Hand-over note, visit to a horticultural college

The college and several sister institutes run teaching greenhouses. They want a tomato-picking robot: a four-wheeled vehicle with an arm that picks single fruit from the vine and lays it in a bin on board. Together they would take about 20 a year. It is a premium product, but they will repair it themselves with hand tools, a pillar drill and a small lathe.

**Greenhouse**
- Paths are 900 mm wide. The vehicle may be 750 mm wide with its wheels straight, and 950 mm long for the goods lift.
- Two people lift it over door sills, so 45 kg at most without fruit.
- It crosses hoses and floor joints 15 mm high, climbs ramps of 1 in 10, keeps 60 mm clear of the ground and drives at 1 m/s.
- The air is damp and water drips from above. Nobody hoses it down.

**Picking**
- Fruit is 40 to 80 mm across and hangs 0.4 to 0.9 m up, as far as 0.5 m from the middle of the path on either side, often behind a stem.
- No more than 20 N on a fruit.
- The bin must bear 100 N of fruit and lift off by hand.
- Students will also fit their own tools: six M4 screws on a 49 mm circle round a 20 mm spigot. The arm must carry 5 kg at that face, tool included.

**Power and safety**
- 24 V, 430 W continuous, two hours' picking on a charge.
- One emergency stop on the vehicle and one carried by the teacher. Both must bring it to a controlled halt before power is cut (stop category 1, IEC 60204-1).
- The arm must not drop when power fails.

Our side is an ordinary machine-building firm: printing, sheet work, turning, welding, milling and assembly in house, with outside foundries, moulders, forges, platers, board makers and the usual catalogues.

## Design

## What the greenhouse asks of the machine

Three cases size it. The first is the arm stretched level with 5 kg at the tool face. The second is the full vehicle on a 1 in 10 ramp, about 50 kg with 100 N of fruit. The third is a fruit 0.5 m out, which must be reached past a stem at 0.9 m and at 0.4 m. Twenty a year rules out dies and injection moulds, so most parts are cut, turned, printed or sand-cast.

## An arm that goes round a stem

A mast with slides would need 0.5 m of lift and a slide reaching 0.5 m to both sides, and it still could not turn its hand round a stem. A six-axis arm can, but for each hand pose it has only a few elbow positions. If a stem blocks them, the vehicle must move. I take seven axes, so the elbow can swing while the hand stays still.

The shoulder axis is 514.5 mm above ground. From there it is 256 mm to the elbow, 210 mm to the wrist and 144 mm to the tool face, with the fruit 155 mm further on. For a fruit at 0.9 m with the hand level, the wrist axis must be 435 mm from the shoulder; the links give 466 mm. At 0.4 m the elbow folds to 121° of its 135°.

## Seven joints from three sizes

The 5 kg alone puts 5 × 9.81 × 0.61 = 30 N m on J2. With the arm's own weight I estimate 48 N m.

| Axis | Worst need, N m | Rated | Peak |
|---|---|---|---|
| J1 | 39 | 60 | 107 |
| J2 | 48 | 60 | 107 |
| J3, J4 | 24 | 30 | 56 |
| J5, J6 | 9 | 10 | 20 |
| J7 | small | 10 | 20 |

J1's figure is for swinging about 2.5 kg m² up to 180°/s in 0.2 s; the others are for holding still, and the peak torque is there for starts. J3 and J5 see the load of the next pitch joint when that joint is bent square.

Each joint is a hollow module 70, 60 or 50 mm across: a frameless motor, a strain wave gear and a crossed roller bearing. J2's motor needs 60 / 100 / 0.7 = 0.86 N m. Catalogue gear units with their own bearing are about 20 mm larger across, and every casting would grow with them. I have the gear rings made to order, so the ratings need the gear maker's confirmation.

J1 to J4 have a sprung pin that drops between four spokes on the motor shaft, so from rest J2 sinks at most 90 / 100 = 0.9° before it holds. The spoked star is clamped by friction and slips at 0.7 N m, which is 70 N m at J2. It holds the load, but does not break the pin if power fails at speed. The wrist modules have no room for this; a relay shorts their windings instead.

## Cast links, turned modules

The links are sand-cast in A356 with 3.5 mm walls. Milling these hollow, curved shapes from solid would waste most of the block. Housings and flanges are turned, since nearly every fit in them is round.

At J2 ten M4 screws on a 22.5 mm radius carry the torque by friction: at about 3.9 kN each and a friction of 0.15 they hold 132 N m, above the 107 N m peak. Captive washers keep the pressure on the casting near 80 MPa.

## Wheels that steer rather than skid

Four driven wheels that skid round would need no steering. But turning 500 N on the spot at a friction of 0.7 takes about 88 N at each wheel, 62 N of it along the wheel, or 7.9 N m, against the rated 7 N m of a 100 W gear motor. It would also tear soft paths. So the rear wheels drive and the front wheels steer.

Two motors of 7 N m push with 2 × 7 / 0.127 = 110 N. The ramp asks 50 N and rolling about 25 N. The motors sit inside the frame and drive through jointed telescopic shafts, which keeps their 1.9 kg each off the wheels.

A servo crank and an idler arm carry a centre link. Each tie rod's inner ball lies at the centre of the arc that the suspension gives its outer ball, so wheel travel does not steer. Turning the wheels at a standstill takes about 5 N m. The servo is rated at 4 N m with a 6 N m peak, so the software, still to be written, must turn the wheels only while they roll.

## Springs, and what they cost in aim

On a rigid frame one wheel would hang free over a hose. Each wheel therefore has two links, 160 and 140 mm long, and two coil-over dampers. It can rise 28 mm and drop 13 mm. A full bin uses 25 N / 3.9 N/mm = 6 mm of the rise.

The price is lean. With the arm out sideways and only the gripper on it, about 23 N m acts on a roll stiffness near 1,400 N m/rad. That is 1°, or 13 mm at the fruit. A depth camera beside the hand looks along the fingers and corrects it.

The arm stands 70 mm behind the front axle. Stretched forward it tips with less than 48 N m, while the rest of the vehicle holds back with about 27 kg × 9.81 × 0.3 m = 80 N m.

## A frame students can rework

Slotted 20 mm aluminium profile, laser-cut plates and M5 screws make the frame. A welded steel frame would be heavier and would fix every mount for good. An 8 mm plate under the arm spreads its moment to both long rails.

## A hand for soft fruit

Two parallelogram fingers keep their pads parallel from 27 to 93 mm. One lead screw moves both through a crosshead. At its rated 50 N, with the fingers 56 mm apart, each finger presses with 25 × 19.1 / 45.3 = 10.5 N; at the 60 N peak, fully open, with 15 N. The fingers are printed nylon, with rubber pads that have a hole for the fruit to nest in. Their tips are 6 mm thick; at 4 mm the rounding would leave an edge under 3 mm, which may chip.

## Power and leads

The 360 Wh battery allows 180 W on average over two hours. The wheels may take 200 W, the arm is held to 200 W, and the controls need about 30 W. Leads run loose through a 7.5 mm bore in J1 to J6 and twist along its length. J7 turns at every fruit, so it has a slip ring.

The stop button on the nose and the teacher's radio stop work the same safety relay: the drives ramp down and brake, and the contactor opens 0.5 s later.

## Assembly and repair

Each joint module is built and tested on the bench, then held in its casting by a ring of radial screws under a peel-off silicone band. Power and camera leads have plugs in every link, and the CAN leads plug into the boards. The frame is built up from the floor plate: bays, electrics, suspension, then deck, arm, hand, battery, bin and battery hood. A joint can be changed with hex keys.

## Check against the brief

The wrist brakes are not in the model that follows; it can't be released until they are.

- **Width and length:** met, 680 mm of the 750 allowed and about 855 mm of the 950, over the tyres; with the springs fully closed the wheels spread to about 710 mm. Steered on level ground, it stays under 770 mm.
- **Mass:** met on paper. The estimate is 36 kg; adding up the pieces gives about 39.5 kg, against a limit of 45 kg. To be weighed.
- **Ground clearance:** met, 79 mm under the front king pins, where 60 mm is asked.
- **15 mm bumps:** wheel travel met, with about 21 mm of rise left when the bin is full. From a standstill a sharp 15 mm edge asks about 8.5 N m of each motor, over its rated 7 N m but under its peak of 18 N m; to be tested.
- **Speed:** met, 110 rpm gives 1.46 m/s for the 1 m/s wanted.
- **Ramp:** motor force met; rear-wheel grip to be tested.
- **Fruit height, distance and size:** met as drawn, to be worked out again with the longer wrist; picking behind a stem is to be tested. The bin's walls and floor have yet to be set in the controller as spaces that the arm may not enter. The room between them stays open, so that the hand can lay fruit down and need not drop it 157 mm into an empty bin; at the middle of the floor the elbow folds to about 106°.
- **Force on fruit:** met, 15 N at most of the 20 N allowed.
- **5 kg at the tool face:** within rated torque as drawn, but J5 and J6 have only a tenth in hand. A 5 kg tool whose weight lies more than about 20 mm beyond the face overloads J6. With brakes in J5 and J6 the wrist is about 40 mm longer, which adds 5 × 9.81 × 0.04 = 2 N m to J3 and J4, and its own weight adds about as much. That makes 28 of their 30 N m, and more if J7 gets a brake too: too close to call met before it is worked out again.
- **Tool mount:** met, six M4 threads on a 49 mm circle round a 20 mm bore for the tool's spigot.
- **Bin:** it lifts off its pegs and holds about 14 litres, so 100 N of fruit stands heaped; its floor under that load is to be tested.
- **24 V, 430 W:** met as a continuous budget of 200 + 200 + 30 W; the arm may draw more for a second.
- **Two hours:** not shown. At the full 430 W the battery lasts 360 / 430 = 0.84 h. Picking must average 180 W or less, which is to be tested; otherwise the battery must grow.
- **Stops:** provided, to be tested.
- **Arm on power failure:** missed at the wrist. J1 to J4 hold; a loaded wrist sinks slowly. J5 and J6 must take the 60 mm module with its pin brake, whose 30 N m also relieves J6. The wrist grows longer and heavier, so the reach and the loads on J1 to J4 have to be worked out again. J7 only turns the hand about its own axis, but an off-centre tool can still swing down slowly. That is open too: J7 needs a brake as well, unless the college agrees to use only tools balanced about that axis.
- **Dripping water:** to be tested. Deck and side covers shed it, but the bulkheads have open cable windows. The battery stands on top of the deck in only a PVC sleeve, so a printed hood covers it and its plugs. The hood is open to the tail, where the leads come out, and reaches 20 mm past the battery there; on the ramp, drops slant in by 97 × 0.1 = 10 mm. The battery plug hangs lower, behind the tail and only 4 mm inside the hood's edge. Drops slant in by 122 × 0.1 = 12 mm at its top, so its sleeve must be wrapped in self-sealing tape, which is not in the model yet. The hood sits on hook and loop strips and comes off by hand for charging.
- **Damp air:** not shown. The suspension's screws and some of the frame's and the hand's are only blackened and the circuit boards have no coating in the model; plated or stainless screws and coated boards must be specified before release.
- **Repair by the college:** met for frame and module changes; the gear sets are special orders.
- **Cost:** not costed.

Hands lift and repair this vehicle, and a laser leaves square edges that can cut them. So the floor, deck, side covers, bulkheads, arm plate and suspension link plates have 0.5 mm chamfers all round. Their holes and windows, and all edges of the smaller plates, are deburred by hand, before any anodising.

design.py (build123d, millimetres) builds the pieces and their assembly, and ends with product, the parts list, where each made piece names the folder of its shop programs. Its other words: bodies: what moves as one, the first standing still; joins: how the copies of a body hold; joints: a tree, each at 0 in the pose drawn; stops: copies that meet at the end of a range; loops: pins that close a linkage; couples: gears, screws, belts and cables; rolls: how it runs on the floor; springs: their two ends; cables: drawn only; order: each copy with the way it comes from, and how far; show: about six seconds of the product at work; along: threaded on before the wire is fixed; carries: the load of its use; yearly: how many are made in a year; spec: the ratings, loads, sizes and flows of such a product; drives: what moves each axis; tools: tool points with their payload. Part 1 of 5:

FILE: design.py
"""Tomato harvesting mobile manipulator: a sprung four-wheel rover with a bin, a seven-axis arm and a two-finger gripper."""

import math
from collections import defaultdict
from functools import cache
from typing import NamedTuple

from build123d import *


# ---------------------------------------------------------------- arm: axes

ARM_AT = (0, 230)  # middle of the arm's foot on the deck, over the inner posts and behind the front axle
POSE = (-22, -22, 0, 44, 0, 17, 0)  # J1 to J7, from the arm standing upright
LIMITS = (178, 130, 178, 135, 178, 128, 360)  # to each side of upright
SHOULDER_HEIGHT, UPPER_ARM, FOREARM, WRIST_TO_FLANGE = 240.5, 256, 210, 144
BASE_HEIGHT = 140
UPPER_SEAM, FORE_SEAM, HAND_SEAM = 160, 128, 112  # roll joints, from the pitch axis below them

# ---------------------------------------------------------------- arm: joint modules
# z = 0 is the mouth of the shell that holds the module; the output looks to +z.

GAP = 0.5  # between two links
SCREW_ROW = 6  # radial screws, from the end of each link
FOOT_SHADOW = 30  # degrees to each side in which a barrel looks at its own foot
REDUCER_FRONT, FLANGE_FACE = 3.5, 9.5
GEAR_SETS = {20: (51, 29), 17: (43, 26.5), 14: (36, 23.5)}  # pitch circle and length of the full-length, hat-shaped strain wave set of each size
RING_GEAR, BRIM, FIXED_RING, ROLLER = 7.2, 2.5, 5.2, 3  # thickness of the ring gear, the flexspline's brim and its ring at the radial screws; a roller's diagonal
HOUSING_PILOT, FLANGE_PILOT = 2, 1  # spigots that centre the motor housing and the output flange in the reducer
HOUSING_FLANGE, HOUSING_FRONT, SEAL = 3, 1.5, 2  # thickness of the motor housing's flange, its wall before the windings and its seal
SEAL_GAP = 0.5  # between the seal and the front bearing's turning ring
WINDING = 2.5
SHOULDER_STEP, SHOULDER_LONG, SCREW_RELIEF = 2, 4, 6  # the shoulder in a shell that a module stops on, and the reliefs in it
HOUSING_WALL = 1.8
THIN_BEARING, WAVE_SPRING = 4, 0.5  # width of the 67 series; working height of the spring behind the floating one
OUTPUT_SHAFT, INNER_BEARING, SHAFT_BORE = 10, 15, 13  # bearing 6700
CABLE_BORE = 7.5  # the leads lie loose in the output shaft and twist along its whole length
KEY, KEY_SEAT, KEYWAY, CAM_KEY, CAM_KEY_AT = 2, 1.2, 1, 6, -6.5  # DIN 6885 keys 2 x 2
SPIGOT, CHAMBER, SHIELD, BOARD = 5, 12, 0.5, 1.6  # rear housing, shield and board
COVER_WALL, COVER_NOTCH = 1, 25
AXIAL_SCREWS = range(0, 360, 60)  # degrees
DOWEL, DOWEL_PRESS, DOWELS = 4, 0.03, (90, 270)  # they clock a pitch joint's link, and back up the friction of its screws; degrees
# Three spring pins help the screws carry the ring gear's torque into the output flange, and take up the scatter of the holes.
GEAR_PIN, GEAR_PIN_LONG, GEAR_PIN_WALL, GEAR_PIN_CHAMFER, GEAR_PIN_SLOT = 3, 10, 0.6, 0.6, 0.36  # ISO 8752 as fitted; free it is 3.5 across
BOARD_SCREWS = REAR_SCREWS = (60, 180, 300)  # degrees
BOARD_DOWEL, BOARD_DOWEL_PRESS, BOARD_DOWEL_LONG, BOARD_DOWELS = 2, 0.02, 5, (30, 210)  # they centre the board and its sensors on the rear housing; degrees
MOTOR_LEADS, LEAD_SLEEVE = (285, 270, 255), 0.3  # degrees; wall of the sleeve in which each passes the rear housing
BRAKE_AT, BRAKE_BODY, BRAKE_EARS = 18.2, 7, 6  # solenoid's place, diameter and screws
BRAKE_PIN, ARMATURE, BRAKE_STROKE = 3, 4, 2
STAR, STAR_ROOT, STAR_THICK, STAR_SPOKES, STAR_SPOKE = 19.5, 16, 1.5, 4, 4.5
BRAKE_HUB, BRAKE_GROOVE, BRAKE_RING = 25, 23.9, 29  # groove to DIN 471
CLUTCH_SPRING, CLUTCH_STRIP, CLUTCH_FITTED, CLUTCH_FREE = 31.5, 0.5, 1.5, 2.4  # 130 N: the star slips at 0.7 N m
ENCODER_DISC, ENCODER_TRACK, ENCODER_FACE = 26, 10.7, 2.5  # the motor's optical code disc, its track's radius and its height over the board
ENCODER_RING, ENCODER_THICK, ENCODER_GAP = 15, 3, 0.5  # the output's magnet, and its height over the board
ENCODER_SENSOR = 9.6  # radius of the sensor beside the magnet's rim: 115 mT radial and 47 tangential, which its trim evens out
SHAFT_TAIL = 8  # of the motor shaft, behind the rear housing's face
SLIP, CLOSE_FIT = 0.04, 0.02  # off a shaft that is pushed in or bonded; play of a pilot or of a bearing's loose ring
PRESS, SMALL_PRESS = 0.014, 0.01  # interference of a bearing's tight ring, and of one on a shaft to 18 across

# Leads in the arm, and their places on a driver board as seen from the module's output; the minus leads mirror the plus leads
POWER_LEAD, TOOL_LEAD, BUS_LEAD, USB_LEAD = 2.2, 1.1, 1.6, 2.5  # 1.5 mm2, a twisted group of the slip ring's cores, the CAN pair and the camera's lead
POWER_IN, POWER_OUT, TOOL_OUT, BUS_IN, BUS_OUT = (12, 9.3), (14, 5), (7.8, 6.4), (19, 0), (11.5, 0)
POWER_LANE, BUS_LANE, USB_LANE = (0, 2), (1.9, 0), (-1.8, 0)  # side by side in the output shaft
POWER_PLUG, POWER_PLUG_LONG, RELIEF = 4.5, 16, 2  # the plug passes the shaft; height of the leads' strain relief
CAMERA_PLUG = 4  # round and as long as the power plug; it passes the shaft beside the other leads
SLIP_RING, SLIP_RING_LONG, SLIP_RING_FLANGE, SLIP_ROTOR, SLIP_ROTOR_LONG = 6.5, 18, 1, 6, 4  # the capsule in J7's output shaft
BUTTON_PADS, BUTTON_PITCH = (18, -6), 2.2  # where J7's board reads the teach button


class Module:
    """One size of joint module. Ear: thread and radius of the link's screws, the link's web, its dowels' length, and the leads' height over the flange."""

    def __init__(self, name, d, gear, ratio, torque, peak, speed, stack, rotor, shaft, bearing, board, ear):
        self.name, self.gear, self.ratio, self.torque, self.peak, self.speed = name, gear, ratio, torque, peak, speed
        self.r, self.stack, self.rotor, self.shaft, self.bearing = d / 2, stack, rotor / 2, shaft / 2, (bearing + CLOSE_FIT) / 2
        self.board, self.brake = board / 2, d > 50
        self.kit = "Large" if self.brake else "Small"  # the two larger sizes share bearings, brakes, boards and covers
        self.tube, self.barrel, self.stator = self.r + 5, self.r + 4, self.r - 6
        self.body = self.stator + HOUSING_WALL
        self.teeth, self.reducer_back = GEAR_SETS[gear][0] / 2, REDUCER_FRONT - GEAR_SETS[gear][1]
        self.seat, self.wall = self.reducer_back - HOUSING_FLANGE, self.reducer_back - HOUSING_FRONT
        self.collar = SHOULDER_LONG - self.seat  # length of the thick ring that holds it
        self.bearing_front = self.wall + THIN_BEARING - 0.5  # front bearing and seal lie inside the flexspline
        self.seal_at = self.bearing_front + SEAL_GAP
        self.nose, self.stack_front = self.seal_at + SEAL + 1, self.wall - WINDING - 1
        self.stack_end, self.spacer = self.stack_front - stack, 6.5 if self.brake else 4
        self.rear = self.stack_end - self.spacer  # front face of the rear housing
        self.shaft_end, self.board_at = self.rear - SHAFT_TAIL, self.rear - CHAMBER
        self.encoders, self.cover = self.board_at + ENCODER_GAP, 5 if self.brake else 7
        self.key, self.key_at = (18, self.stack_end + 3) if self.brake else (CAM_KEY, self.stack_end + 6)
        self.housing_circle, self.flange_circle, self.gear_pin_circle = self.r - 2.2, self.r - 3.5, self.r - 3.2
        self.relief_circle = self.r - 0.2 - SCREW_RELIEF / 2
        self.link_screw, self.link_circle, self.web, self.dowel_long, self.cable_loop = ear
        self.link_screws = [a for a in range(0, 360, 30) if a not in DOWELS] if self.brake else AXIAL_SCREWS
        self.dowel_circle = self.link_circle if self.brake else self.link_circle - 2
        step = 30 if self.brake else 60  # degrees
        self.radial_screws, self.gear_pins = range(step // 2, 360, step), range(30 if self.brake else 15, 360, 120)
        self.board_circle, self.chamber = self.board - 2.8, self.board - 5
        self.lead, self.lead_at = (1.9, 21.7) if self.brake else (1.4, 15)  # a motor lead of 1 or 0.5 mm2, and where it passes the rear housing
        self.lead_pad = self.chamber - 2


# By friction alone the link's screws hold 132, 62 and 20 N m, no less than the joint's peak. Their washers press the casting with about 80 MPa, under its yield as cast.
LARGE = Module("Large", d=70, gear=20, ratio=100, torque=60, peak=107, speed=180, stack=18, rotor=40, shaft=20, bearing=27, board=54, ear=(4, 22.5, 6, 12, 13))
MEDIUM = Module("Medium", d=60, gear=17, ratio=80, torque=30, peak=56, speed=225, stack=18, rotor=32, shaft=20, bearing=27, board=54, ear=(3, 18, 4, 10, 9.5))
SMALL = Module("Small", d=50, gear=14, ratio=80, torque=10, peak=20, speed=225, stack=12, rotor=24, shaft=17, bearing=23, board=44, ear=(3, 15, 4, 10, 8))

# ---------------------------------------------------------------- arm: shells

WALL = 3.5
WEB_HOLE = 18  # in the plate in a link's ear
BARREL_EDGE, EAR_EDGE, DOME = 9, 3, 250
RUN_OUT = 20  # a link's surface runs on straight past its seam, and is cut there
CAP_RIM, CAP_MOUTH = 4.5, 8  # from the ear's outside to the cap's edge and to the hole under it
CAP_LIP, CAP_UNDERCUT, CAP_BARB, CAP_PLAY = 2, 1.5, 0.7, 0.3  # the milled lip, and the cap's catches behind it
CAP_TONGUE, CAP_POST, CAP_THICK = 14, 4, 1.2  # length of a catch along the rim, length of its root and its barb, and thickness
BAND, BAND_THICK, BAND_GLUE = 6.5, 0.6, 0.03
FOOT, FOOT_THICK, FOOT_CIRCLE = 107, 8, 95
CONTROLLER, CONTROLLER_HOLE, CONTROLLER_CIRCLE, CONTROLLER_SCREW, CONTROLLER_STANDOFF = 68, 12, 58, 3.2, 10
TOOL_CIRCLE, TOOL_PILOT, TOOL_ROOM = 49, 20, 40  # six M4 on the tool flange
TOOL_SOCKET_AT, TOOL_SOCKET_TURN, TOOL_BUTTON_TURN = 18, -128, -35
PANEL_PITCH = 0.5  # M8 x 0.5, the panel thread of the socket (IEC 61076-2-104) and of the button
BOOT, BOOT_AT = 38, 19  # the angled plug's length, and how far it stands off the flange
SOCKET_DEEP, BUTTON_DEEP = 9, 12  # of their threads in the flange
# The plugs on their pigtails pass the M8 holes: diameter and both ends, with x toward the socket
SOCKET_PLUG, BUTTON_PLUG = (6, (-8, 7, TOOL_SOCKET_AT), (4, 7, TOOL_SOCKET_AT)), (3.5, (-10, 0, 24.5), (0, 0, 24.5))


class Link(NamedTuple):
    """A cast link. Rows: height, back, front, half width, fullness behind and in front (2 is an ellipse)."""

    roll: Module
    pitch: Module
    length: float  # between the pitch axis and the roll joint's seam
    seam: float  # of the pitch joint, from the roll axis
    end: float  # the barrel's closed end, or the ear's face
    rows: tuple


SHOULDER = Link(LARGE, LARGE, SHOULDER_HEIGHT - BASE_HEIGHT, 12, -77.5, (
    (GAP, -40, 40, 40, 2, 2), (13, -40, 40, 40, 2, 2), (23, -42, 32, 38, 2, 2), (35, -49, 12, 36, 2.1, 2.2), (48, -59, -3, 36, 2.3, 2.3),
    (60, -67, -6, 36, 2.6, 2.2), (72, -72, 0, 37, 3, 2.2), (88, -75, 3, 38, 3.6, 2.4), (100, -75, 2, 38, 4, 2.6)))
UPPER = Link(MEDIUM, LARGE, UPPER_SEAM, SHOULDER.seam, 41, (
    (0, 15, 39, 38, 4, 4), (20, 14, 40, 36, 3.5, 3.5), (36, 14, 40, 32, 3, 3), (48, 13, 38, 30, 2.8, 2.6), (60, 2, 37, 30, 2.5, 2.3),
    (74, -22, 36, 32, 2.2, 2.1), (86, -34, 35, 34, 2, 2), (96, -35, 35, 35, 2, 2), (UPPER_SEAM, -35, 35, 35, 2, 2)))
ELBOW = Link(MEDIUM, MEDIUM, UPPER_ARM - UPPER_SEAM, 12, -66.5, (
    (GAP, -35, 35, 35, 2, 2), (13, -35, 35, 35, 2, 2), (22, -37, 27, 31, 2, 2), (33, -42, 8, 27, 2.1, 2.2), (46, -50, -8, 28, 2.3, 2.3),
    (56, -56, -9, 30, 2.6, 2.2), (68, -62, -1, 32, 3, 2.2), (84, -64, 3, 33, 3.6, 2.4), (95, -64, 2, 33, 4, 2.6)))
FORE = Link(SMALL, MEDIUM, FORE_SEAM, ELBOW.seam, 38, (
    (0, 15, 36, 33, 4, 4), (18, 14, 37, 31, 3.5, 3.5), (32, 14, 36, 28, 3, 3), (40, 12, 34, 26, 2.8, 2.6), (49, -3, 32, 26, 2.5, 2.3),
    (60, -22, 30, 26, 2.2, 2.1), (70, -29, 30, 28, 2, 2), (80, -30, 30, 30, 2, 2), (FORE_SEAM, -30, 30, 30, 2, 2)))
WRIST = Link(SMALL, SMALL, FOREARM - FORE_SEAM, 10, -57.5, (
    (GAP, -30, 30, 30, 2, 2), (12, -30, 30, 30, 2, 2), (20, -32, 25, 27, 2, 2), (30, -36, 9, 22, 2.1, 2.2), (40, -43.5, -3, 23, 2.3, 2.3),
    (49, -49.5, -6, 25, 2.6, 2.2), (59, -54, -1, 27, 3, 2.2), (72, -55.5, 1, 28, 3.6, 2.4), (81, -55.5, 0, 28, 4, 2.6)))
HAND = Link(SMALL, SMALL, HAND_SEAM, WRIST.seam, 35, (
    (0, 13, 33, 28, 4, 4), (14, 12, 34, 27, 3.5, 3.5), (27, 12, 34, 25, 3, 3), (34, 10, 32, 25, 2.8, 2.6), (41, -11, 31, 25, 2.4, 2.2),
    (48, -27, 30, 27.5, 2.1, 2), (56, -30, 30, 30, 2, 2), (HAND_SEAM, -30, 30, 30, 2, 2)))

# ---------------------------------------------------------------- gripper
# z = 0 is the tool flange; the fingers open along x.

ADAPTER, ADAPTER_THICK = 58, 6
PALM_WAIST, PALM_HEAD, PALM_TOP, PALM_HALF = 43, 98, 107, 15
INNER_PIVOT, OUTER_OFFSET = (32, 91), (11, -3)
FINGER_LINK, FINGER_LEAN, FINGER_SWING = 46, 10, (-18, 25)  # length, lean as drawn, and swing from there
LINK_WIDE, LINK_THICK, LINK_PIN = 9, 8, 4
LINK_EYES = [(0, LINK_PIN + 0.05), (FINGER_LINK, LINK_PIN)]  # the lower runs on the palm's dowel, the upper grips the finger's grooved pin
CRANK, CRANK_DIP, CRANK_HEAD = 19.5, 12, 6  # the inner link's arm toward the lead screw
GRIP_MOTOR, GRIP_MOTOR_LOW, GRIP_MOTOR_TOP = 20, 22, 72  # NEMA 8
GRIP_MOTOR_ROOM = 0.2  # across the motor and behind it; the grip draws it against the front of its pocket
LEAD_SCREW, LEAD, LEAD_NUT = 3.5, 1, 6
GRIP_LEAD_AT = 26.5
SIDE_POCKET, SPLICE, SPLICE_AT = 18.5, (6, 10, 6), -15  # beside the motor, where the tool's lead branches to motor and camera
CROSSHEAD, CROSSHEAD_HIGH = 33, 11
FINGER_LONG, FINGER_WIDE, FINGER_FACE, PAD = 37, 22, -10, 2
PAD_CUP, PAD_CUP_AT = 14, 20  # the fruit nests in this hole
FRUIT, FRUIT_HIGH, FRUIT_AT, FRUIT_DROP = 58, 48, 155, 79
CAMERA, CAMERA_HIGH, CAMERA_AT, CAMERA_SCREWS, CAMERA_SHELF = 42, 23, 64, 20, 4  # depth camera of the D405 pattern
CROSSHEAD_AT = INNER_PIVOT[1] - CRANK * math.sin(math.radians(CRANK_DIP))
GRIP_TRAVEL = [round(INNER_PIVOT[1] + CRANK * math.sin(math.radians(a - CRANK_DIP)) - CROSSHEAD_AT, 1) for a in FINGER_SWING]

# ---------------------------------------------------------------- rover: frame

PROFILE, SLOT, SLOT_LIP, CORE = 20, 6.2, 1.6, 4.2  # 20 x 20 profile, slot 6
FLOOR_TOP, FLOOR, POST, SHEET, PLATE = 128, 5, 115, 3, 8
PLATE_EDGE = 0.5  # chamfer round the plates that hands touch
RAIL_UNDER = FLOOR_TOP + POST
DECK_TOP = RAIL_UNDER + PROFILE + SHEET
END_RAIL, RAIL_X = 360, 122.5
AXLE_Y = 300  # half the wheelbase
BAY, BULKHEAD = 56, 4  # from an axle to its bulkheads, and their thickness
POST_Y = BAY + BULKHEAD + PROFILE / 2
FRAME_END = AXLE_Y + POST_Y + PROFILE / 2
FLOOR_WIDE, DECK_WIDE = 350, 320
SIDE_X, INNER_POST = RAIL_X + PROFILE / 2, AXLE_Y - POST_Y
SIDE_COVER, SIDE_COVER_SCREWS = 2, (FLOOR_TOP + 20, RAIL_UNDER - 30)  # closes the electrics' bay; heights of its screws
KEEL_X, KEEL_HIGH, KEEL_WALL = 47, 10, 2
BUMPER, BUMPER_AT, BUMPER_PEGS = 420, 221, 194
BIN_RAIL, BIN_RAIL_X, BIN_Y = 320, 147, -35
BIN_RIM, BIN_FOOT, BIN_HIGH, BIN_WALL = (440, 300), (372, 232), 160, 3
BIN_FLANGE, BIN_LIP, BIN_CORNER, BIN_EDGE = 17, 13, 20, 10
BIN_PANEL, BIN_PANEL_DEEP, BIN_PANEL_RAMP = 244, 2, 8  # a sunk panel stiffens each long wall
BIN_PEGS = [(s * BIN_RAIL_X, y) for s in (1, -1) for y in (-36, 36)]  # screw heads on the rails stand in the bin's drain holes
HARVEST_TOP = [(-80, -20, 164, 76), (-42, 45, 166, 66), (8, -15, 152, 70)]  # middle and diameter of the uppermost fruit
BATTERY, BATTERY_AT = (162, 110, 66), (-8, 59 - FRAME_END)
HOOD, HOOD_WALL = (98, -75, 65, -30, 32), 2  # half width, back, front, lower edge and top, from the middle of the battery and the feet of the hood's posts
HOOD_STRIP, HOOD_STRIP_AT = (16, 60, 1), (58, 10)  # hook and loop under each post
BATTERY_PLUG, BATTERY_PLUG_AT = (11, 8, 42), (5, -8 - FRAME_END, 200)
CHARGE_PLUG, CHARGE_PLUG_AT = (10, 5, 8), (30, 30 - FRAME_END, 352)
OUTLET, OUTLET_AT = (14, 8, 16), (97, 33 - FRAME_END, 194)
BALANCE_PLUG, BALANCE_PLUG_AT = (4, 17, 7), (-93, 20 - FRAME_END, DECK_TOP + 2)
LOOM, LOOM_AT = 14, (108, -14 - FRAME_END, 212)  # four leads, tied together behind the right post
CABLE_WINDOW, CABLE_WINDOW_AT = (70, 38), 216

# ---------------------------------------------------------------- rover: suspension, wheels and drive

TYRE, TYRE_WIDE, TREAD_BLOCKS, TRACK = 254, 80, 32, 600
RIM, RIM_WIDE, RIM_WEB, WHEEL_CIRCLE = 100, 55, 4, 52  # 4 inch rim
AXLE_Z = TYRE / 2
LUG, LUG_WIDE, EYE, EYE_THICK, PIVOT = 20, 40, 8, 10, 6  # pivot over a lug's foot; radius of an eye; bolt
LOWER_LINK, UPPER_LINK, CARRIER_PIVOTS = 160, 140, 34
LINK_PLATE, EYE_SCREWS, EYE_TAIL = 4, (16, 28), 34
EYE_Y = LUG_WIDE / 2 + 1.1 + EYE_THICK / 2
LOWER_DROOP = math.degrees(math.asin((FLOOR_TOP + LUG - AXLE_Z + CARRIER_PIVOTS) / LOWER_LINK))
UPPER_DROOP = math.degrees(math.asin((RAIL_UNDER - LUG - AXLE_Z - CARRIER_PIVOTS) / UPPER_LINK))
CARRIER_X = RAIL_X + UPPER_LINK * math.cos(math.radians(UPPER_DROOP))
LOWER_X = CARRIER_X - LOWER_LINK * math.cos(math.radians(LOWER_DROOP))
SLEEVE, SLEEVE_COLLAR = 8, 14  # the bolts clamp steel sleeves, on which the bushes and the dampers' eyes turn
DAMPER_ON_LINK, DAMPER_TOP, DAMPER_EYE = 86, (178, 233), 20
LINK_HALF = EYE_Y + EYE_THICK / 2
DAMPER_Y = (LINK_HALF + BAY) / 2
DAMPER_FOOT = (LOWER_X + DAMPER_ON_LINK * math.cos(math.radians(LOWER_DROOP)), FLOOR_TOP + LUG - DAMPER_ON_LINK * math.sin(math.radians(LOWER_DROOP)))
DAMPER = math.dist(DAMPER_TOP, DAMPER_FOOT)
STROKE, SAG = 22, 7  # of a damper; the sprung weight of 89 N a wheel closes it by a third
SPRING, SPRING_WIRE, SPRING_COILS, SPRING_FITTED, SPRING_FREE, SPRING_SEAT = 22, 2.5, 9, 64, 76, 14
AXLE, WHEEL_BEARING, WHEEL_BEARING_WIDE = 12, 28, 8  # bearing 6001
KING_PIN = 12  # outboard of the carrier's pivots; the wheel bearings lie to both sides of it
WHEEL_OFFSET = round(TRACK / 2 - CARRIER_X - KING_PIN)
HUB, HUB_FLANGE = 30, 68
HUB_KEY, HUB_KEY_LONG, HUB_KEY_AT, HUB_KEY_SEAT, HUB_KEYWAY = 4, 16, 27, 2.5, 1.8  # DIN 6885
MOTOR_Z, MOTOR_FACE, GEARBOX, GEAR_MOTOR, MOTOR_CIRCLE = 170, 78, 62, 183, 52
INNER_JOINT, OUTER_JOINT, YOKE, YOKE_LONG = 122, 212, 21, 27  # universal joints of a half shaft
SPRING_PIN_D, SPRING_PIN_L, SPRING_PIN_WALL, SPRING_PIN_CHAMFER, SPRING_PIN_SLOT = 4, 20, 0.8, 0.75, 0.48  # ISO 8752 as fitted; free it is 4.6 across
CROSS_PIN_AT = 19  # the spring pin through yoke and shaft, from the joint's middle; it shears at 67 N m
HALF_SHAFT = math.hypot(OUTER_JOINT - INNER_JOINT, MOTOR_Z - AXLE_Z)
# A tie rod's inner ball lies at the centre of the arc on which the links carry its outer one, so the wheel's travel does not steer it.
STEERING_BALL, INNER_BALL = (-14, -30, 12), (113, -24, 199)  # from the middle of the wheel bearings, and from the ground under the axle's middle
BALL_HIGH, STUD_LEAN = 9, 22  # the studs lean outward, square to the rod at half travel: no ball tilts more than 11 degrees
BALL_LINK, TIE_ROD = 24, 120  # from a tie rod's ball to its jam nut; length of the rod
SHELF_TOP, HORN_TOP, HORN_THICK, STEERING_PLATE, STEERING_LOCK = 177, 19, 4.5, 10, 22
CRANK_X, STEERING_CRANK = 72, 28  # the servo's crank on the left and the idler on the right carry the centre link
KING_SHOULDER, KING_THREAD, SHIM = 16, 11, 1  # shoulder screw ISO 7379 8 x 16, M6, on a shim ring DIN 988
KING_SEAT, KING_BLOCK = SHIM + 1, KING_SHOULDER - 2.1  # where a block begins on its king pin, and its thickness between two bushes' flanges

# ================================================================ features

UP = (Align.CENTER, Align.CENTER, Align.MIN)
PITCH = {2: 0.4, 2.5: 0.45, 3: 0.5, 4: 0.7, 5: 0.8, 6: 1, 8: 1.25, 10: 1.5}
CLEAR = {2: 2.2, 2.5: 2.7, 3: 3.4, 4: 4.5, 5: 5.5, 6: 6.6}
X, Y, Z = Vector(1, 0, 0), Vector(0, 1, 0), Vector(0, 0, 1)


class Drilled(NamedTuple):
    """A hole: its mouth, direction, diameter and the depth of that diameter."""

    at: tuple
    along: Vector
    d: float
    depth: float
    thread: float = 0
    thread_depth: float = 0
    sink: float = 0
    reamed: bool = False
    fine: float = 0


def tapped(at, along, m, depth, fine=0):
    """A metric thread of that depth, coarse or of a fine pitch, drilled three pitches deeper."""
    pitch = fine or PITCH[m]
    return Drilled(at, along, m - pitch, depth + 3 * pitch, m, depth, fine=fine)


def polar(r, angle, z=0):
    return Vector(r * math.cos(math.radians(angle)), r * math.sin(math.radians(angle)), z)


def outline(points, plane=Plane.XY):
    """A sketch through corners (x, y) or (x, y, radius)."""
    with BuildSketch(plane) as sketch:
        with BuildLine():
            Polyline(*[p[:2] for p in points], close=True)
        make_face()
        for x, y, radius in (p for p in points if len(p) == 3):
            fillet(sketch.vertices().sort_by_distance((x, y, 0))[0], radius)
    return sketch.sketch


def both_sides(half):
    """The corners of a symmetric outline, from those of its right half."""
    return [*half, *((-p[0], *p[1:]) for p in reversed(half) if p[0])]


def turned(points, mode=Mode.ADD):
    """Revolves corners (radius, z) about z."""
    revolve(outline(points, Plane.XZ), Axis.Z, mode=mode)


def prism(points, low, high, plane=Plane.XY, mode=Mode.ADD):
    """Extrudes an outline between two heights over a plane."""
    extrude(outline(points, plane.offset(low)), high - low, dir=plane.z_dir, mode=mode)


def disc(r, low, high, plane=Plane.XY, at=(0, 0), mode=Mode.ADD):
    """Extrudes a circle between two heights over a plane."""
    with Locations(plane.location * Pos(*at, low)):
        Cylinder(r, high - low, align=UP, mode=mode)


def bore(r, low, high, plane=Plane.XY, at=(0, 0)):
    disc(r, low, high, plane, at, Mode.SUBTRACT)


def block(x0, x1, y0, y1, z0, z1, mode=Mode.ADD):
    with Locations((x0, y0, z0)):
        Box(x1 - x0, y1 - y0, z1 - z0, align=Align.MIN, mode=mode)


def oblong(x0, x1, y0, y1, radius):
    return [(x0, y0, radius), (x1, y0, radius), (x1, y1, radius), (x0, y1, radius)]


@cache
def hole_shape(d, depth, thread, thread_depth, sink):
    mouth = sink / 2 + 0.5 if sink else max(d, thread) / 2
    steps = [(d / 2, (sink - d) / 2)] if sink else [(mouth, thread_depth), (d / 2, thread_depth)] if thread else []
    with BuildPart() as hole:
        turned([(0, -0.5), (mouth, -0.5), *steps, (d / 2, depth), (0, depth + 0.3 * d)])
    return hole.part


def drill(holes):
    add([Plane(h.at, z_dir=h.along).location * hole_shape(*h[2:7]) for h in holes], mode=Mode.SUBTRACT)


def tap(holes):
    """The threads of a bought unit, as plain holes."""
    with Locations(*[Plane(Vector(h.at) - h.along * 0.2, z_dir=h.along) for h in holes]):
        Cylinder(holes[0].thread / 2, holes[0].thread_depth + 0.2, align=UP, mode=Mode.SUBTRACT)


def oval(z, back, front, half, full_back, full_front):
    """One section of a link."""
    middle, points = (back + front) / 2, []
    for k in range(24):
        c, s, _ = polar(1, 15 * k)
        n = full_front if c > 0 else full_back
        r = (abs(c) ** n + abs(s) ** n) ** (-1 / n)
        points.append(Vector(middle + (front - middle) * r * c, half * r * s, z))
    return Face(Wire([Edge.make_spline(points, periodic=True, parameters=list(range(25)))]))


def ovals(rows, low, high, wall=0):
    """Sections at even steps on smooth curves through the rows; with a wall, those of the room inside."""
    rates = [[(v - u) / (b[0] - a[0]) for u, v in zip(a, b)] for a, b in zip(rows, rows[1:])]
    slopes = [rates[0], *([2 * p * q / (p + q) if p * q > 0 else 0 for p, q in zip(a, b)] for a, b in zip(rates, rates[1:])), rates[-1]]

    def row(z):
        if not rows[0][0] <= z <= rows[-1][0]:
            return [z, *rows[0 if z < rows[0][0] else -1][1:]]
        k = max(j for j in range(len(rows) - 1) if j == 0 or rows[j][0] <= z)
        h = rows[k + 1][0] - rows[k][0]
        t = (z - rows[k][0]) / h
        return [(1 + 2 * t) * (1 - t) ** 2 * a + t * (1 - t) ** 2 * h * p + t * t * (3 - 2 * t) * b + t * t * (t - 1) * h * q
                for a, b, p, q in zip(rows[k], rows[k + 1], slopes[k], slopes[k + 1])]

    count, sections = round((high - low) / 4), []
    for k in range(count + 1):
        z, back, front, half, *fullness = row(low + (high - low) * k / count)
        inset = [wall * math.hypot(1, (b - a) / 6) for a, b in zip(row(z - 3)[1:4], row(z + 3)[1:4])]
        sections.append(oval(z, back + inset[0], front - inset[1], half - inset[2] - abs(inset[0] - inset[1]) / 3, *fullness))
    return sections


# ================================================================ arm: shells


def band_holes(m, r, z, plane=Plane.XY):
    """A ring of countersunk M2.5 holes, which a band covers. A barrel has none where its own foot is in the driver's way."""
    angles = [a for a in m.radial_screws if r == m.tube or FOOT_SHADOW <= a <= 360 - FOOT_SHADOW]
    mouths = [(plane.from_local_coords(polar(r, a, z)), plane.from_local_coords((0, 0, z))) for a in angles]
    return [Drilled(mouth, (centre - mouth).normalized(), CLEAR[2.5], r - m.r + 1, sink=6) for mouth, centre in mouths]


def module_seat(m, plane):
    """The bore that takes a module. Reliefs in its shoulder take the heads of the housing's screws and clock it."""
    bore(m.r, m.seat, 1, plane)
    bore(m.r - SHOULDER_STEP, -m.collar - 1, 0, plane)
    with Locations(plane.offset(-m.collar - 0.5)), PolarLocations(m.relief_circle, len(AXIAL_SCREWS[::2])):
        Cylinder(SCREW_RELIEF / 2, m.collar, align=UP, mode=Mode.SUBTRACT)


def barrel_plane(link):
    return Plane((link.seam, 0, link.length), x_dir=-Z, z_dir=X)


def ear_plane(link):
    return Plane((link.seam, 0, 0), x_dir=-Z, z_dir=X)


def drum(points, plane, mode=Mode.ADD):
    """Revolves corners (radius, height over the plane) about the plane's normal."""
    revolve(outline(points, Plane(plane.origin, x_dir=plane.x_dir, z_dir=-plane.y_dir)), Axis(plane.origin, plane.z_dir), mode=mode)


def barrel(link, wall, front):
    """The barrel with its domed end; with a wall, the room inside it."""
    r, back, plane = link.pitch.barrel - wall, link.end - link.seam + wall, barrel_plane(link)
    rim = (r, back + r * r / (2 * DOME))
    with BuildSketch(Plane(plane.origin, x_dir=plane.x_dir, z_dir=-plane.y_dir)) as section:
        with BuildLine():
            Polyline((0, back), (0, front), (r, front), rim)
            TangentArc((0, back), rim, tangent=(1, 0))
        make_face()
        fillet(section.vertices().sort_by_distance((*rim, 0))[0], BARREL_EDGE - wall)
    revolve(section.sketch, Axis(plane.origin, plane.z_dir))


@cache
def barrel_link_skin(link):
    with BuildPart() as skin:
        loft(ovals(link.rows, GAP - RUN_OUT, link.rows[-1][0]))
        split(bisect_by=Plane.XY.offset(GAP))
        barrel(link, 0, 0)
    return skin.part


@cache
def barrel_link_room(link):
    with BuildPart() as room:
        loft(ovals(link.rows, FLANGE_FACE + WALL, link.length - 8, WALL))
        barrel(link, WALL, -link.pitch.collar)
        disc(link.roll.r - 4, FLANGE_FACE - 1, FLANGE_FACE + WALL + 1)
    return room.part


def barrel_link_holes(link):
    return band_holes(link.roll, link.roll.tube, GAP + SCREW_ROW) + band_holes(link.pitch, link.pitch.barrel, -SCREW_ROW, barrel_plane(link))


def make_barrel_link(link):
    """Shoulder, elbow and wrist: a foot on a roll joint's output, a neck, and the barrel round a pitch joint."""
    with BuildPart() as shell:
        add(barrel_link_skin(link))
        add(barrel_link_room(link), mode=Mode.SUBTRACT)
        bore(link.roll.r, 0, FLANGE_FACE)
        module_seat(link.pitch, barrel_plane(link))
        lead_in(link.roll.r, -Plane.XY.offset(GAP))
        lead_in(link.pitch.r, barrel_plane(link))
        drill(barrel_link_holes(link))
    return shell.part


def lead_in(r, plane):
    """Chamfers the mouth of a bore that opens along the plane's normal."""
    with Locations(plane):
        Cone(r - 0.5, r + 1.5, 2, mode=Mode.SUBTRACT)


@cache
def tube_link_skin(link):
    r, face = link.pitch.barrel, link.end - link.seam
    with BuildPart() as skin:
        loft(ovals(link.rows, 0, link.length + RUN_OUT))
        split(bisect_by=Plane.XY.offset(link.length), keep=Keep.BOTTOM)
        drum([(0, GAP), (r, GAP), (r, face, EAR_EDGE), (0, face)], ear_plane(link))
    return skin.part


@cache
def tube_link_room(link):
    r, face, ear = link.pitch.barrel, link.end - link.seam, ear_plane(link)
    with BuildPart() as room:
        loft(ovals(link.rows, 12, link.length - link.roll.collar, WALL))
        bore(r + 0.5, -5, FLANGE_FACE + link.pitch.web, ear)
        disc(r - WALL - 0.5, FLANGE_FACE + link.pitch.web, face - WALL, ear)
    return room.part


def web_holes(link):
    m, ear = link.pitch, ear_plane(link).offset(FLANGE_FACE + link.pitch.web - 0.5)
    return ([Drilled(ear.from_local_coords(polar(m.link_circle, a)), -X, CLEAR[m.link_screw], m.web) for a in m.link_screws]
            + [Drilled(ear.from_local_coords(polar(m.dowel_circle, a)), -X, DOWEL + SLIP, m.web, reamed=True) for a in DOWELS])


def tube_link_holes(link):
    return band_holes(link.roll, link.roll.tube, link.length - SCREW_ROW)


def make_tube_link(link):
    """Upper arm, forearm and hand root: an ear on a pitch joint's output, a neck, and the tube round a roll joint."""
    m, ear, top = link.pitch, ear_plane(link), Plane.XY.offset(link.length)
    with BuildPart() as shell:
        add(tube_link_skin(link))
        add(tube_link_room(link), mode=Mode.SUBTRACT)
        bore(m.r, 0, FLANGE_FACE, ear)
        lead_in(m.r, -ear.offset(GAP))
        bore(WEB_HOLE / 2, 0, FLANGE_FACE + m.web + 1, ear)
        bore(m.barrel - CAP_MOUTH, FLANGE_FACE + m.web - 0.5, link.end, ear)
        bore(m.barrel - CAP_MOUTH + CAP_UNDERCUT, -WALL - 0.5, -CAP_LIP, ear.offset(link.end - link.seam))
        module_seat(link.roll, top)
        lead_in(link.roll.r, top)
        drill(web_holes(link) + tube_link_holes(link))
    return shell.part


BASE_OUTSIDE = [(FOOT / 2, 0), (FOOT / 2, FOOT_THICK), (LARGE.tube + 2, FOOT_THICK), (LARGE.tube, FOOT_THICK + 2), (LARGE.tube, BASE_HEIGHT)]
BASE_SEAT = [(LARGE.r + 0.5, BASE_HEIGHT), (LARGE.r, BASE_HEIGHT - 0.5), (LARGE.r, BASE_HEIGHT + LARGE.seat), (LARGE.r - SHOULDER_STEP, BASE_HEIGHT + LARGE.seat)]
BASE_ROOM = [(LARGE.tube - WALL, 0), (LARGE.tube - WALL, BASE_HEIGHT - LARGE.collar), (LARGE.r - SHOULDER_STEP, BASE_HEIGHT - LARGE.collar)]
FOOT_SCREWS = [polar(FOOT_CIRCLE / 2, 60 * k) for k in range(6)]


def base_holes():
    return band_holes(LARGE, LARGE.tube, BASE_HEIGHT - SCREW_ROW) + [Drilled(p, Z, CLEAR[5], FOOT_THICK + 1) for p in FOOT_SCREWS]


def make_arm_base():
    with BuildPart() as base:
        turned(BASE_OUTSIDE + BASE_SEAT + BASE_ROOM[::-1])
        module_seat(LARGE, Plane.XY.offset(BASE_HEIGHT))
        drill(base_holes())
    return base.part


TOOL_FACE = WRIST_TO_FLANGE - HAND_SEAM
TOOL_OUTSIDE = [(SMALL.tube, GAP), (SMALL.tube, TOOL_FACE - 7), (SMALL.tube - 1, TOOL_FACE - 6), (SMALL.tube - 1, TOOL_FACE - 0.5), (SMALL.tube - 1.5, TOOL_FACE)]
TOOL_INSIDE = [(SMALL.r + 0.5, GAP), (SMALL.r, GAP + 0.5), (SMALL.r, FLANGE_FACE), (TOOL_ROOM / 2, FLANGE_FACE), (TOOL_ROOM / 2, TOOL_FACE - 4),
               (TOOL_PILOT / 2, TOOL_FACE - 4), (TOOL_PILOT / 2, TOOL_FACE)]


def tool_flange_holes():
    sides = [tapped(polar(SMALL.tube, a, TOOL_SOCKET_AT), polar(-1, a), 8, 13, PANEL_PITCH) for a in (TOOL_SOCKET_TURN, TOOL_BUTTON_TURN)]
    return band_holes(SMALL, SMALL.tube, GAP + SCREW_ROW) + [tapped(polar(TOOL_CIRCLE / 2, 60 * k, TOOL_FACE), -Z, 4, 7) for k in range(6)] + sides


def make_tool_flange():
    with BuildPart() as flange:
        turned(TOOL_OUTSIDE + TOOL_INSIDE[::-1])
        drill(tool_flange_holes())
    return flange.part


def make_cap(m):
    """A domed lid. Four tongues run along the rim; their ramps draw it in behind the ear's lip, and let go when it is prised."""
    r, mouth = m.barrel - CAP_RIM, m.barrel - CAP_MOUTH
    side, ledge = mouth - CAP_PLAY, -CAP_LIP - CAP_BARB
    long, short, tip = math.degrees(CAP_TONGUE / mouth), math.degrees(CAP_POST / mouth), ledge - 2
    barb = [(side - 0.5, CAP_PLAY - CAP_LIP), (side, CAP_PLAY - CAP_LIP), (mouth + CAP_BARB, ledge), (mouth + CAP_BARB, ledge - 0.3), (side, tip), (side - 0.5, tip)]
    post, tongue = ([(side - CAP_THICK, top), (side, top), (side, tip), (side - CAP_THICK, tip)] for top in (1, -1))
    with BuildPart() as cap:
        for k in range(4):
            for section, start, arc in ((tongue, 0, long), (post, 0, short), (barb, long - short, short)):
                revolve(outline(section, Plane.XZ.rotated((0, 0, 45 + 90 * k - long / 2 + start))), Axis.Z, arc)
        with BuildSketch(Plane.XZ):
            with BuildLine():
                Polyline((0, 2.6), (0, 0.8), (mouth - 6, 0.8), (mouth - 3, 0), (r, 0), (r, 1))
                TangentArc((0, 2.6), (r, 1), tangent=(1, 0))
            make_face()
        revolve(axis=Axis.Z)
    return cap.part


def make_ring(inner, outer, width):
    with BuildPart() as ring:
        disc(outer, 0, width)
        bore(inner, 0, width)
    return ring.part


THIN_BEARINGS = {6700: (10, 15), 6703: (17, 23), 6704: (20, 27)}  # bore and outside diameter


def make_bearing_ring(size, inner):
    """A ring of a thin deep-groove bearing."""
    hole, outside = THIN_BEARINGS[size]
    seat, middle, play = (hole if inner else outside) / 2, THIN_BEARING / 2, 0 if inner else 0.05
    land = (hole + outside) / 4 - 0.3 + play
    with BuildPart() as ring:
        turned([(seat, 0), (land, 0), (land, middle - 0.7 - play), (land + 0.6, middle - 0.7 - play), (land + 0.6, middle + 0.7 + play), (land, middle + 0.7 + play),
                (land, THIN_BEARING), (seat, THIN_BEARING)])
    return ring.part


def make_band(r):
    return make_ring(r + BAND_GLUE, r + BAND_GLUE + BAND_THICK, BAND)


# ================================================================ arm: joint modules


def housing_outside(m):
    return [(m.r - 0.1, m.reducer_back), (m.r - 0.1, m.seat + 0.4), (m.r - 0.5, m.seat), (m.body, m.seat), (m.body, m.rear - SPIGOT)]


def housing_inside(m):
    """From the rear: stator seat, room for the windings, bearing seat, seal seat and lip."""
    end, lip = m.rear - SPIGOT, m.seal_at + SEAL
    return [(m.stator + 0.4, end), (m.stator, end + 0.4), (m.stator, m.stack_front), (m.stator - 1, m.stack_front), (m.stator - 1, m.wall), (m.bearing + 0.3, m.wall),
            (m.bearing, m.wall + 0.3), (m.bearing, m.bearing_front), (m.shaft + 2, m.bearing_front), (m.shaft + 2, lip), (m.shaft + 0.5, lip), (m.shaft + 0.5, m.nose)]


def housing_pilot(m):
    """The nose round the seal, and the spigot that stands in the flexspline's brim."""
    r, top = m.teeth - 0.5 - CLOSE_FIT / 2, m.reducer_back + HOUSING_PILOT
    return [(m.bearing + 1, m.nose), (m.bearing + 4, top), (r - 0.3, top), (r, top - 0.3), (r, m.reducer_back)]


def housing_holes(m):
    return ([Drilled(polar(m.housing_circle, a, m.reducer_back), -Z, CLEAR[2], 4) for a in AXIAL_SCREWS[::2]]
            + [Drilled(polar(m.body, a, m.rear - SPIGOT / 2), polar(-1, a), CLEAR[2.5], 3) for a in REAR_SCREWS])


def make_motor_housing(m):
    with BuildPart() as housing:
        turned(housing_outside(m) + housing_inside(m) + housing_pilot(m))
        drill(housing_holes(m))
    return housing.part


def rear_outside(m):
    """From the front: spigot, shoulder and the wall of the encoder chamber."""
    spigot, shoulder = m.stator - SLIP / 2, m.rear - SPIGOT
    collar = [(m.body, shoulder), (m.body, shoulder - 2), (m.board, shoulder - 2)] if m.body > m.board else [(m.board, shoulder)]
    return [(spigot - 0.4, m.rear), (spigot, m.rear - 0.4), (spigot, shoulder), *collar, (m.board, m.board_at)]


def rear_seat(m):
    r, floor = m.bearing, m.rear - THIN_BEARING - WAVE_SPRING
    return [(r + 0.3, m.rear), (r, m.rear - 0.3), (r, floor), (m.shaft + 2, floor), (m.shaft + 2, m.rear - SPIGOT - 0.5)]


def rear_chamber(m):
    return [(m.chamber + 0.8, m.board_at), (m.chamber, m.board_at + 0.8), (m.chamber, m.rear - SPIGOT - 0.5)]


def lead_holes(m):
    return [Drilled(polar(m.lead_at, a, m.rear), -Z, m.lead + 2 * LEAD_SLEEVE, CHAMBER + 1, sink=m.lead + 1.2) for a in MOTOR_LEADS]


def rear_holes(m):
    holes = [tapped(polar(m.stator, a, m.rear - SPIGOT / 2), polar(-1, a), 2.5, 4) for a in REAR_SCREWS]
    holes += [tapped(polar(m.board_circle, a, m.board_at), Z, 2, 4.2) for a in BOARD_SCREWS]
    holes += [Drilled(polar(m.board_circle, a, m.board_at), Z, BOARD_DOWEL - BOARD_DOWEL_PRESS, BOARD_DOWEL_LONG - 0.5, reamed=True) for a in BOARD_DOWELS]
    if m.brake:
        holes += [Drilled((0, BRAKE_AT, m.rear), -Z, BRAKE_BODY + 0.1, SPIGOT + 1)]
        holes += [tapped((s * BRAKE_EARS, BRAKE_AT, m.rear), -Z, 2, SPIGOT + 1.5) for s in (1, -1)]
    return holes


def make_rear_housing(m):
    with BuildPart() as housing:
        turned(rear_outside(m) + rear_chamber(m) + rear_seat(m)[::-1])
        drill(rear_holes(m) + lead_holes(m))
    return housing.part


SHAFT_NOSE = REDUCER_FRONT - FLANGE_PILOT - 1


def shaft_outside(m):
    """From the nose. Both ends are relieved, so that the bearings pass over them and over the seal's track."""
    r, free = m.shaft + (SMALL_PRESS if m is SMALL else PRESS) / 2, m.shaft - SLIP / 2
    collar, back = m.bearing_front - THIN_BEARING, m.rear - THIN_BEARING
    return [(free - 0.3, SHAFT_NOSE), (free, SHAFT_NOSE - 0.5), (free, m.bearing_front), (r, m.bearing_front - 0.3), (r, collar), (m.shaft + 1, collar),
            (m.shaft + 1, m.stack_front), (r, m.stack_front), (r, back + 0.3), (free, back), (free, m.shaft_end + 0.5), (free - 0.3, m.shaft_end)]


def shaft_recess(end, inward):
    r, floor = (INNER_BEARING - PRESS) / 2, end + inward * THIN_BEARING
    return [(r + 0.3, end), (r, end + inward * 0.3), (r, floor), (SHAFT_BORE / 2, floor)]


def key_seat(r, z, length, width, depth):
    """A round-ended keyway on the +x side of a shaft along z."""
    with BuildSketch(Plane((r - depth, 0, z), x_dir=Z, z_dir=X)) as slot:
        SlotOverall(length, width)
    extrude(slot.sketch, depth + 1, mode=Mode.SUBTRACT)


def keyway(r, low, high, width=KEY, depth=KEYWAY):
    block(0, r + depth, -width / 2, width / 2, low, high, Mode.SUBTRACT)


def make_motor_shaft(m):
    with BuildPart() as shaft:
        turned(shaft_outside(m) + shaft_recess(m.shaft_end, 1) + shaft_recess(SHAFT_NOSE, -1)[::-1])
        key_seat(m.shaft, CAM_KEY_AT, CAM_KEY, KEY, KEY_SEAT)
        key_seat(m.shaft, m.key_at, m.key, KEY, KEY_SEAT)
    return shaft.part


def output_outside(m):
    """From the rear: the shaft, which slides through both bearings, their shoulder, the pilot and the flange."""
    r, shaft = m.r - SLIP / 2, (OUTPUT_SHAFT - CLOSE_FIT) / 2
    pilot, back = m.teeth + 0.05 - CLOSE_FIT / 2, REDUCER_FRONT - FLANGE_PILOT
    return [(shaft - 0.3, m.encoders), (shaft, m.encoders + 0.5), (shaft, SHAFT_NOSE + 0.3), (shaft + 0.8, SHAFT_NOSE + 0.3), (shaft + 0.8, back),
            (pilot - 0.3, back), (pilot, back + 0.3), (pilot, REDUCER_FRONT), (r, REDUCER_FRONT), (r, FLANGE_FACE - 0.5), (r - 0.5, FLANGE_FACE)]


def output_holes(m):
    holes = [Drilled(polar(m.flange_circle, a, FLANGE_FACE), -Z, CLEAR[2.5], 7, sink=5.7) for a in AXIAL_SCREWS]
    holes += [tapped(polar(m.link_circle, a, FLANGE_FACE), -Z, m.link_screw, 8.5) for a in m.link_screws]
    holes += [tapped(polar(m.r, a, GAP + SCREW_ROW), polar(-1, a), 2.5, 6) for a in m.radial_screws]
    holes += [Drilled(polar(m.dowel_circle, a, FLANGE_FACE), -Z, DOWEL - DOWEL_PRESS, 8, reamed=True) for a in DOWELS]
    holes += [Drilled(polar(m.gear_pin_circle, a, FLANGE_FACE), -Z, GEAR_PIN, 7) for a in m.gear_pins]
    return holes + [Drilled((0, 0, z), way, CABLE_BORE, (FLANGE_FACE - m.encoders) / 2 + 0.5, sink=CABLE_BORE + 1) for z, way in ((FLANGE_FACE, -Z), (m.encoders, Z))]


def make_output_flange(m):
    with BuildPart() as flange:
        turned([(0, m.encoders), *output_outside(m), (0, FLANGE_FACE)])
        drill(output_holes(m))
    return flange.part


STAR_AT = 1.5  # over the rear housing's face
BRAKE_RING_AT = STAR_AT + STAR_THICK + CLUTCH_FITTED


def spacer_profile(m):
    """From the rotor's end to the nose that stands on the bearing's inner ring at z = 0; a brake's hub has a flange for the star."""
    hole, r, nose = m.shaft + SLIP / 2, BRAKE_HUB / 2 if m.brake else m.shaft + 2.5, 0.5
    flange = [(r, STAR_AT), (STAR_ROOT, STAR_AT), (STAR_ROOT, nose)] if m.brake else [(r, nose)]
    return [(hole, m.spacer), (r - 0.3, m.spacer), (r, m.spacer - 0.3), *flange, (m.shaft + 1, nose), (m.shaft + 1, 0), (hole, 0)]


def make_rotor_spacer():
    with BuildPart() as spacer:
        turned(spacer_profile(SMALL))
    return spacer.part

def make_brake_hub():
    """The rotor's spacer in the braked joints, keyed to the shaft. A wave spring under a retaining ring presses the star on its flange."""
    with BuildPart() as hub:
        turned(spacer_profile(LARGE))
        with Locations((0, 0, BRAKE_RING_AT - 0.1)):
            add(make_ring(BRAKE_GROOVE / 2, STAR_ROOT, CIRCLIP + 0.1), mode=Mode.SUBTRACT)
        keyway(LARGE.shaft, 0, LARGE.spacer)
    return hub.part


def make_brake_star():
    """The brake's pin drops between its spokes and stops it; the hub slips on in it until the rotor stands."""
    with BuildPart() as star:
        with BuildSketch():
            with PolarLocations(STAR_ROOT, STAR_SPOKES, 45):
                Rectangle(STAR_ROOT, STAR_SPOKE)
            Circle(STAR, mode=Mode.INTERSECT)
            roots = Circle(STAR_ROOT)
            Circle(BRAKE_HUB / 2 + 0.1, mode=Mode.SUBTRACT)
            fillet(vertices().filter_by(lambda v: abs(v.center().length - roots.radius) < 0.01), 1)
        extrude(amount=STAR_THICK)
    return star.part


def make_clutch_spring():
    wave = (CLUTCH_FITTED - CLUTCH_STRIP) / 2
    rims = [Edge.make_spline([polar(d / 2, a, wave + (wave + 0.1) * math.cos(math.radians(3 * a))) for a in range(0, 360, 10)], periodic=True) for d in (BRAKE_HUB + 0.3, CLUTCH_SPRING)]
    with BuildPart() as spring:
        extrude(Face.make_surface_from_curves(*rims), CLUTCH_STRIP, dir=Z)
    return spring.part


def make_shield(m):
    with BuildPart() as shield:
        with BuildSketch():
            Circle(m.board - 3.5)
            Circle((STAR_ROOT if m.brake else m.bearing) + 0.5, mode=Mode.SUBTRACT)
            with Locations(*[Rot(0, 0, a) * Pos(m.lead_at + 3, 0) for a in MOTOR_LEADS]):
                SlotCenterToCenter(6, m.lead + 1.2, mode=Mode.SUBTRACT)
            if m.brake:
                with Locations((0, BRAKE_AT - 1.5)):
                    SlotCenterToCenter(3, BRAKE_PIN + 1, rotation=90, mode=Mode.SUBTRACT)
        extrude(amount=SHIELD)
    return shield.part


BOARD_HOLE, INSULATION = 8, 0.25  # a lead is soldered into a hole that much smaller all round
BOARD_DOWEL_HOLE = BOARD_DOWEL + 0.05


def make_driver_board(m):
    with BuildPart() as board:
        with BuildSketch():
            Circle(m.board)
            Circle(BOARD_HOLE / 2, mode=Mode.SUBTRACT)
            with PolarLocations(m.board_circle, 3, BOARD_SCREWS[0]):
                Circle(CLEAR[2] / 2, mode=Mode.SUBTRACT)
            with Locations(*[polar(m.board_circle, -a) for a in BOARD_DOWELS]):
                Circle(BOARD_DOWEL_HOLE / 2, mode=Mode.SUBTRACT)
            with Locations(*[(x, s * y) for x, y in (POWER_IN, POWER_OUT) for s in (1, -1)]):
                Circle(POWER_LEAD / 2 - INSULATION, mode=Mode.SUBTRACT)
            with Locations(*[polar(m.lead_pad, -a) for a in MOTOR_LEADS]):
                Circle(m.lead / 2 - INSULATION, mode=Mode.SUBTRACT)
        extrude(amount=BOARD)
    return board.part


def make_controller_board():
    with BuildPart() as board:
        with BuildSketch():
            Circle(CONTROLLER / 2)
            Circle(CONTROLLER_HOLE / 2, mode=Mode.SUBTRACT)
            with PolarLocations(CONTROLLER_CIRCLE / 2, 4, 45):
                Circle(CONTROLLER_SCREW / 2, mode=Mode.SUBTRACT)
        extrude(amount=BOARD)
    return board.part


def cover_pocket(m):
    with BuildSketch() as pocket:
        Circle(m.board - COVER_WALL)
        with PolarLocations(m.board_circle, 3, BOARD_SCREWS[0]):
            Circle(2.4, mode=Mode.SUBTRACT)
        fillet(pocket.vertices().filter_by(lambda v: abs(v.Y) > 0.1 and v.center().length > m.board - COVER_WALL - 0.01), 2.2)
    return pocket.sketch


def cover_notch(m):
    half = [(-6, 5, 4), (7, COVER_NOTCH / 2, 4), (m.board + 6, COVER_NOTCH / 2, 2.5)]
    return [*((x, -y, r) for x, y, r in half), *half[::-1]]


def cover_holes(m):
    return [Drilled(polar(m.board_circle, a, m.cover), -Z, CLEAR[2], m.cover + 1, sink=4.6) for a in BOARD_SCREWS]


def make_module_cover(m):
    """Its rim stands on the board at z = 0; the notch leaves the socket and the leads free."""
    with BuildPart() as cover:
        disc(m.board, 0, m.cover)
        extrude(cover_pocket(m), m.cover - COVER_WALL, mode=Mode.SUBTRACT)
        prism(cover_notch(m), 0, m.cover, mode=Mode.SUBTRACT)
        drill(cover_holes(m))
    return cover.part


# Bought parts of a module


def fixed_ring_threads(m):
    return ([tapped(polar(m.r, a, -SCREW_ROW), polar(-1, a), 2.5, FIXED_RING - 0.4) for a in m.radial_screws],
            [tapped(polar(m.housing_circle, a, m.reducer_back), Z, 2, 4) for a in AXIAL_SCREWS[::2]])


def roller_track(m, play):
    """Where the races of the crossed roller bearing meet, round the flexspline and behind the radial screws."""
    front, step, end = REDUCER_FRONT - RING_GEAR, -SCREW_ROW - 3, m.reducer_back + BRIM + 0.1
    neck, r, middle = m.r - FIXED_RING - 0.05 + play, (m.teeth + m.r) / 2 + play, (step + end) / 2
    return [(neck, front - 2 * play), (neck, step + 2 * play), (r, step + 2 * play), (r, middle + ROLLER / 2), (r + ROLLER / 2, middle), (r, middle - ROLLER / 2), (r, end - 2 * play)]


def make_flexspline(m):
    """The reducer's fixed part: the flexible gear, whose brim joins it to the mounting ring with the outer race of the crossed roller bearing."""
    r, teeth, back, front, track = m.r - 0.01, m.teeth, m.reducer_back, SHAFT_NOSE + 0.5, roller_track(m, 0.05)
    with BuildPart() as ring:
        turned([(teeth - 0.5, back), (teeth + 0.35, back), (teeth + 0.35, back + 0.8), (teeth + 1.65, back + 0.8), (teeth + 1.65, back), (r - 0.3, back), (r, back + 0.3),
                (r, track[0][1]), *track, (teeth, back + BRIM), (teeth, front), (teeth - 0.5, front)])
        for holes in fixed_ring_threads(m):
            tap(holes)
    return ring.part


def ring_gear_threads(m):
    return [tapped(polar(m.flange_circle, a, REDUCER_FRONT), -Z, 2.5, 4.7) for a in AXIAL_SCREWS]


def make_ring_gear(m):
    """The reducer's output, whose skirt is the inner race of the crossed roller bearing."""
    r, teeth, track = m.r - 0.4, m.teeth, roller_track(m, 0)
    back, end = track[0][1], track[-1][1]
    with BuildPart() as ring:
        turned([(teeth + 0.05, back), (teeth + 0.4, back), (teeth + 0.4, end), *track[::-1], (r, back), (r, REDUCER_FRONT), (teeth + 1.65, REDUCER_FRONT),
                (teeth + 1.65, REDUCER_FRONT - 0.8), (teeth + 0.35, REDUCER_FRONT - 0.8), (teeth + 0.35, REDUCER_FRONT), (teeth + 0.05, REDUCER_FRONT)])
        tap(ring_gear_threads(m))
        with Locations(*[polar(m.gear_pin_circle, a, FLANGE_FACE - GEAR_PIN_LONG - 0.5) for a in m.gear_pins]):
            Cylinder(GEAR_PIN / 2, GEAR_PIN_LONG, align=UP, mode=Mode.SUBTRACT)
    return ring.part


def make_wave_generator(m):
    hole, rim, back = m.shaft, m.teeth - 0.55, CAM_KEY_AT - CAM_KEY / 2 - 0.5
    with BuildPart() as cam:
        turned([(hole, back), (m.shaft + 3, back), (m.shaft + 3, -4.5), (rim, -4.5), (rim, SHAFT_NOSE), (hole, SHAFT_NOSE)])
        keyway(m.shaft, back, SHAFT_NOSE)
    return cam.part


def make_stator(m):
    r, inner = m.stator - SLIP / 2, m.rotor + 0.5
    with BuildPart() as stator:
        turned([(inner, m.stack_end), (r, m.stack_end), (r, m.stack_front - 0.4), (r - 0.4, m.stack_front), (inner, m.stack_front)])
        turned(oblong(inner + 0.5, r - 1.6, m.stack_end - WINDING, m.stack_front + WINDING, 1.5))
    return stator.part


def make_rotor(m):
    hole = m.shaft + SLIP / 2
    with BuildPart() as rotor:
        turned([(hole, m.stack_end), (m.rotor, m.stack_end), (m.rotor, m.stack_front), (hole + 0.4, m.stack_front), (hole, m.stack_front - 0.4)])
        keyway(m.shaft, m.stack_end, m.stack_front)
    return rotor.part


def make_shaft_seal(m):
    return make_ring(m.shaft - SLIP / 2, m.shaft + 2.04, SEAL)


def make_wave_washer(m):
    return make_ring(m.shaft + 2, m.bearing - 0.05, WAVE_SPRING)


def make_lead_sleeve(m):
    return make_ring(m.lead / 2, m.lead / 2 + LEAD_SLEEVE - SLIP / 2, SPIGOT + 1)


def make_strain_relief():
    """A bead of silicone round the leads where they leave their plated holes; the board's face is z = 0."""
    half = [(9.8, 11.6, 1.5), (14, 11.6, 1.5), (16.4, 6, 2), (16.4, 2.9, 1), (13.2, 2.9)]
    with BuildPart() as relief:
        prism([*half, *((p[0], -p[1], *p[2:]) for p in half[::-1])], -RELIEF, 0)
        pierce(POWER_LEAD + 0.7, [(x, s * y) for x, y in (POWER_IN, POWER_OUT) for s in (1, -1)])
        pierce(BUS_LEAD + 0.8, [BUS_OUT])
    return relief.part


def make_encoder_disc(m):
    """Its code face looks at the board, round the magnet; its hub stops on the rear bearing's inner ring. The rear housing's face is z = 0."""
    hole, face, back, top = ENCODER_RING / 2 + 0.9, ENCODER_FACE - CHAMBER, -SHAFT_TAIL - 0.3, -THIN_BEARING
    with BuildPart() as code:
        turned([(hole, face), (ENCODER_DISC / 2, face), (ENCODER_DISC / 2, back), (m.shaft + 1, back), (m.shaft + 1, top), (m.shaft, top), (m.shaft, back), (hole, back)])
    return code.part
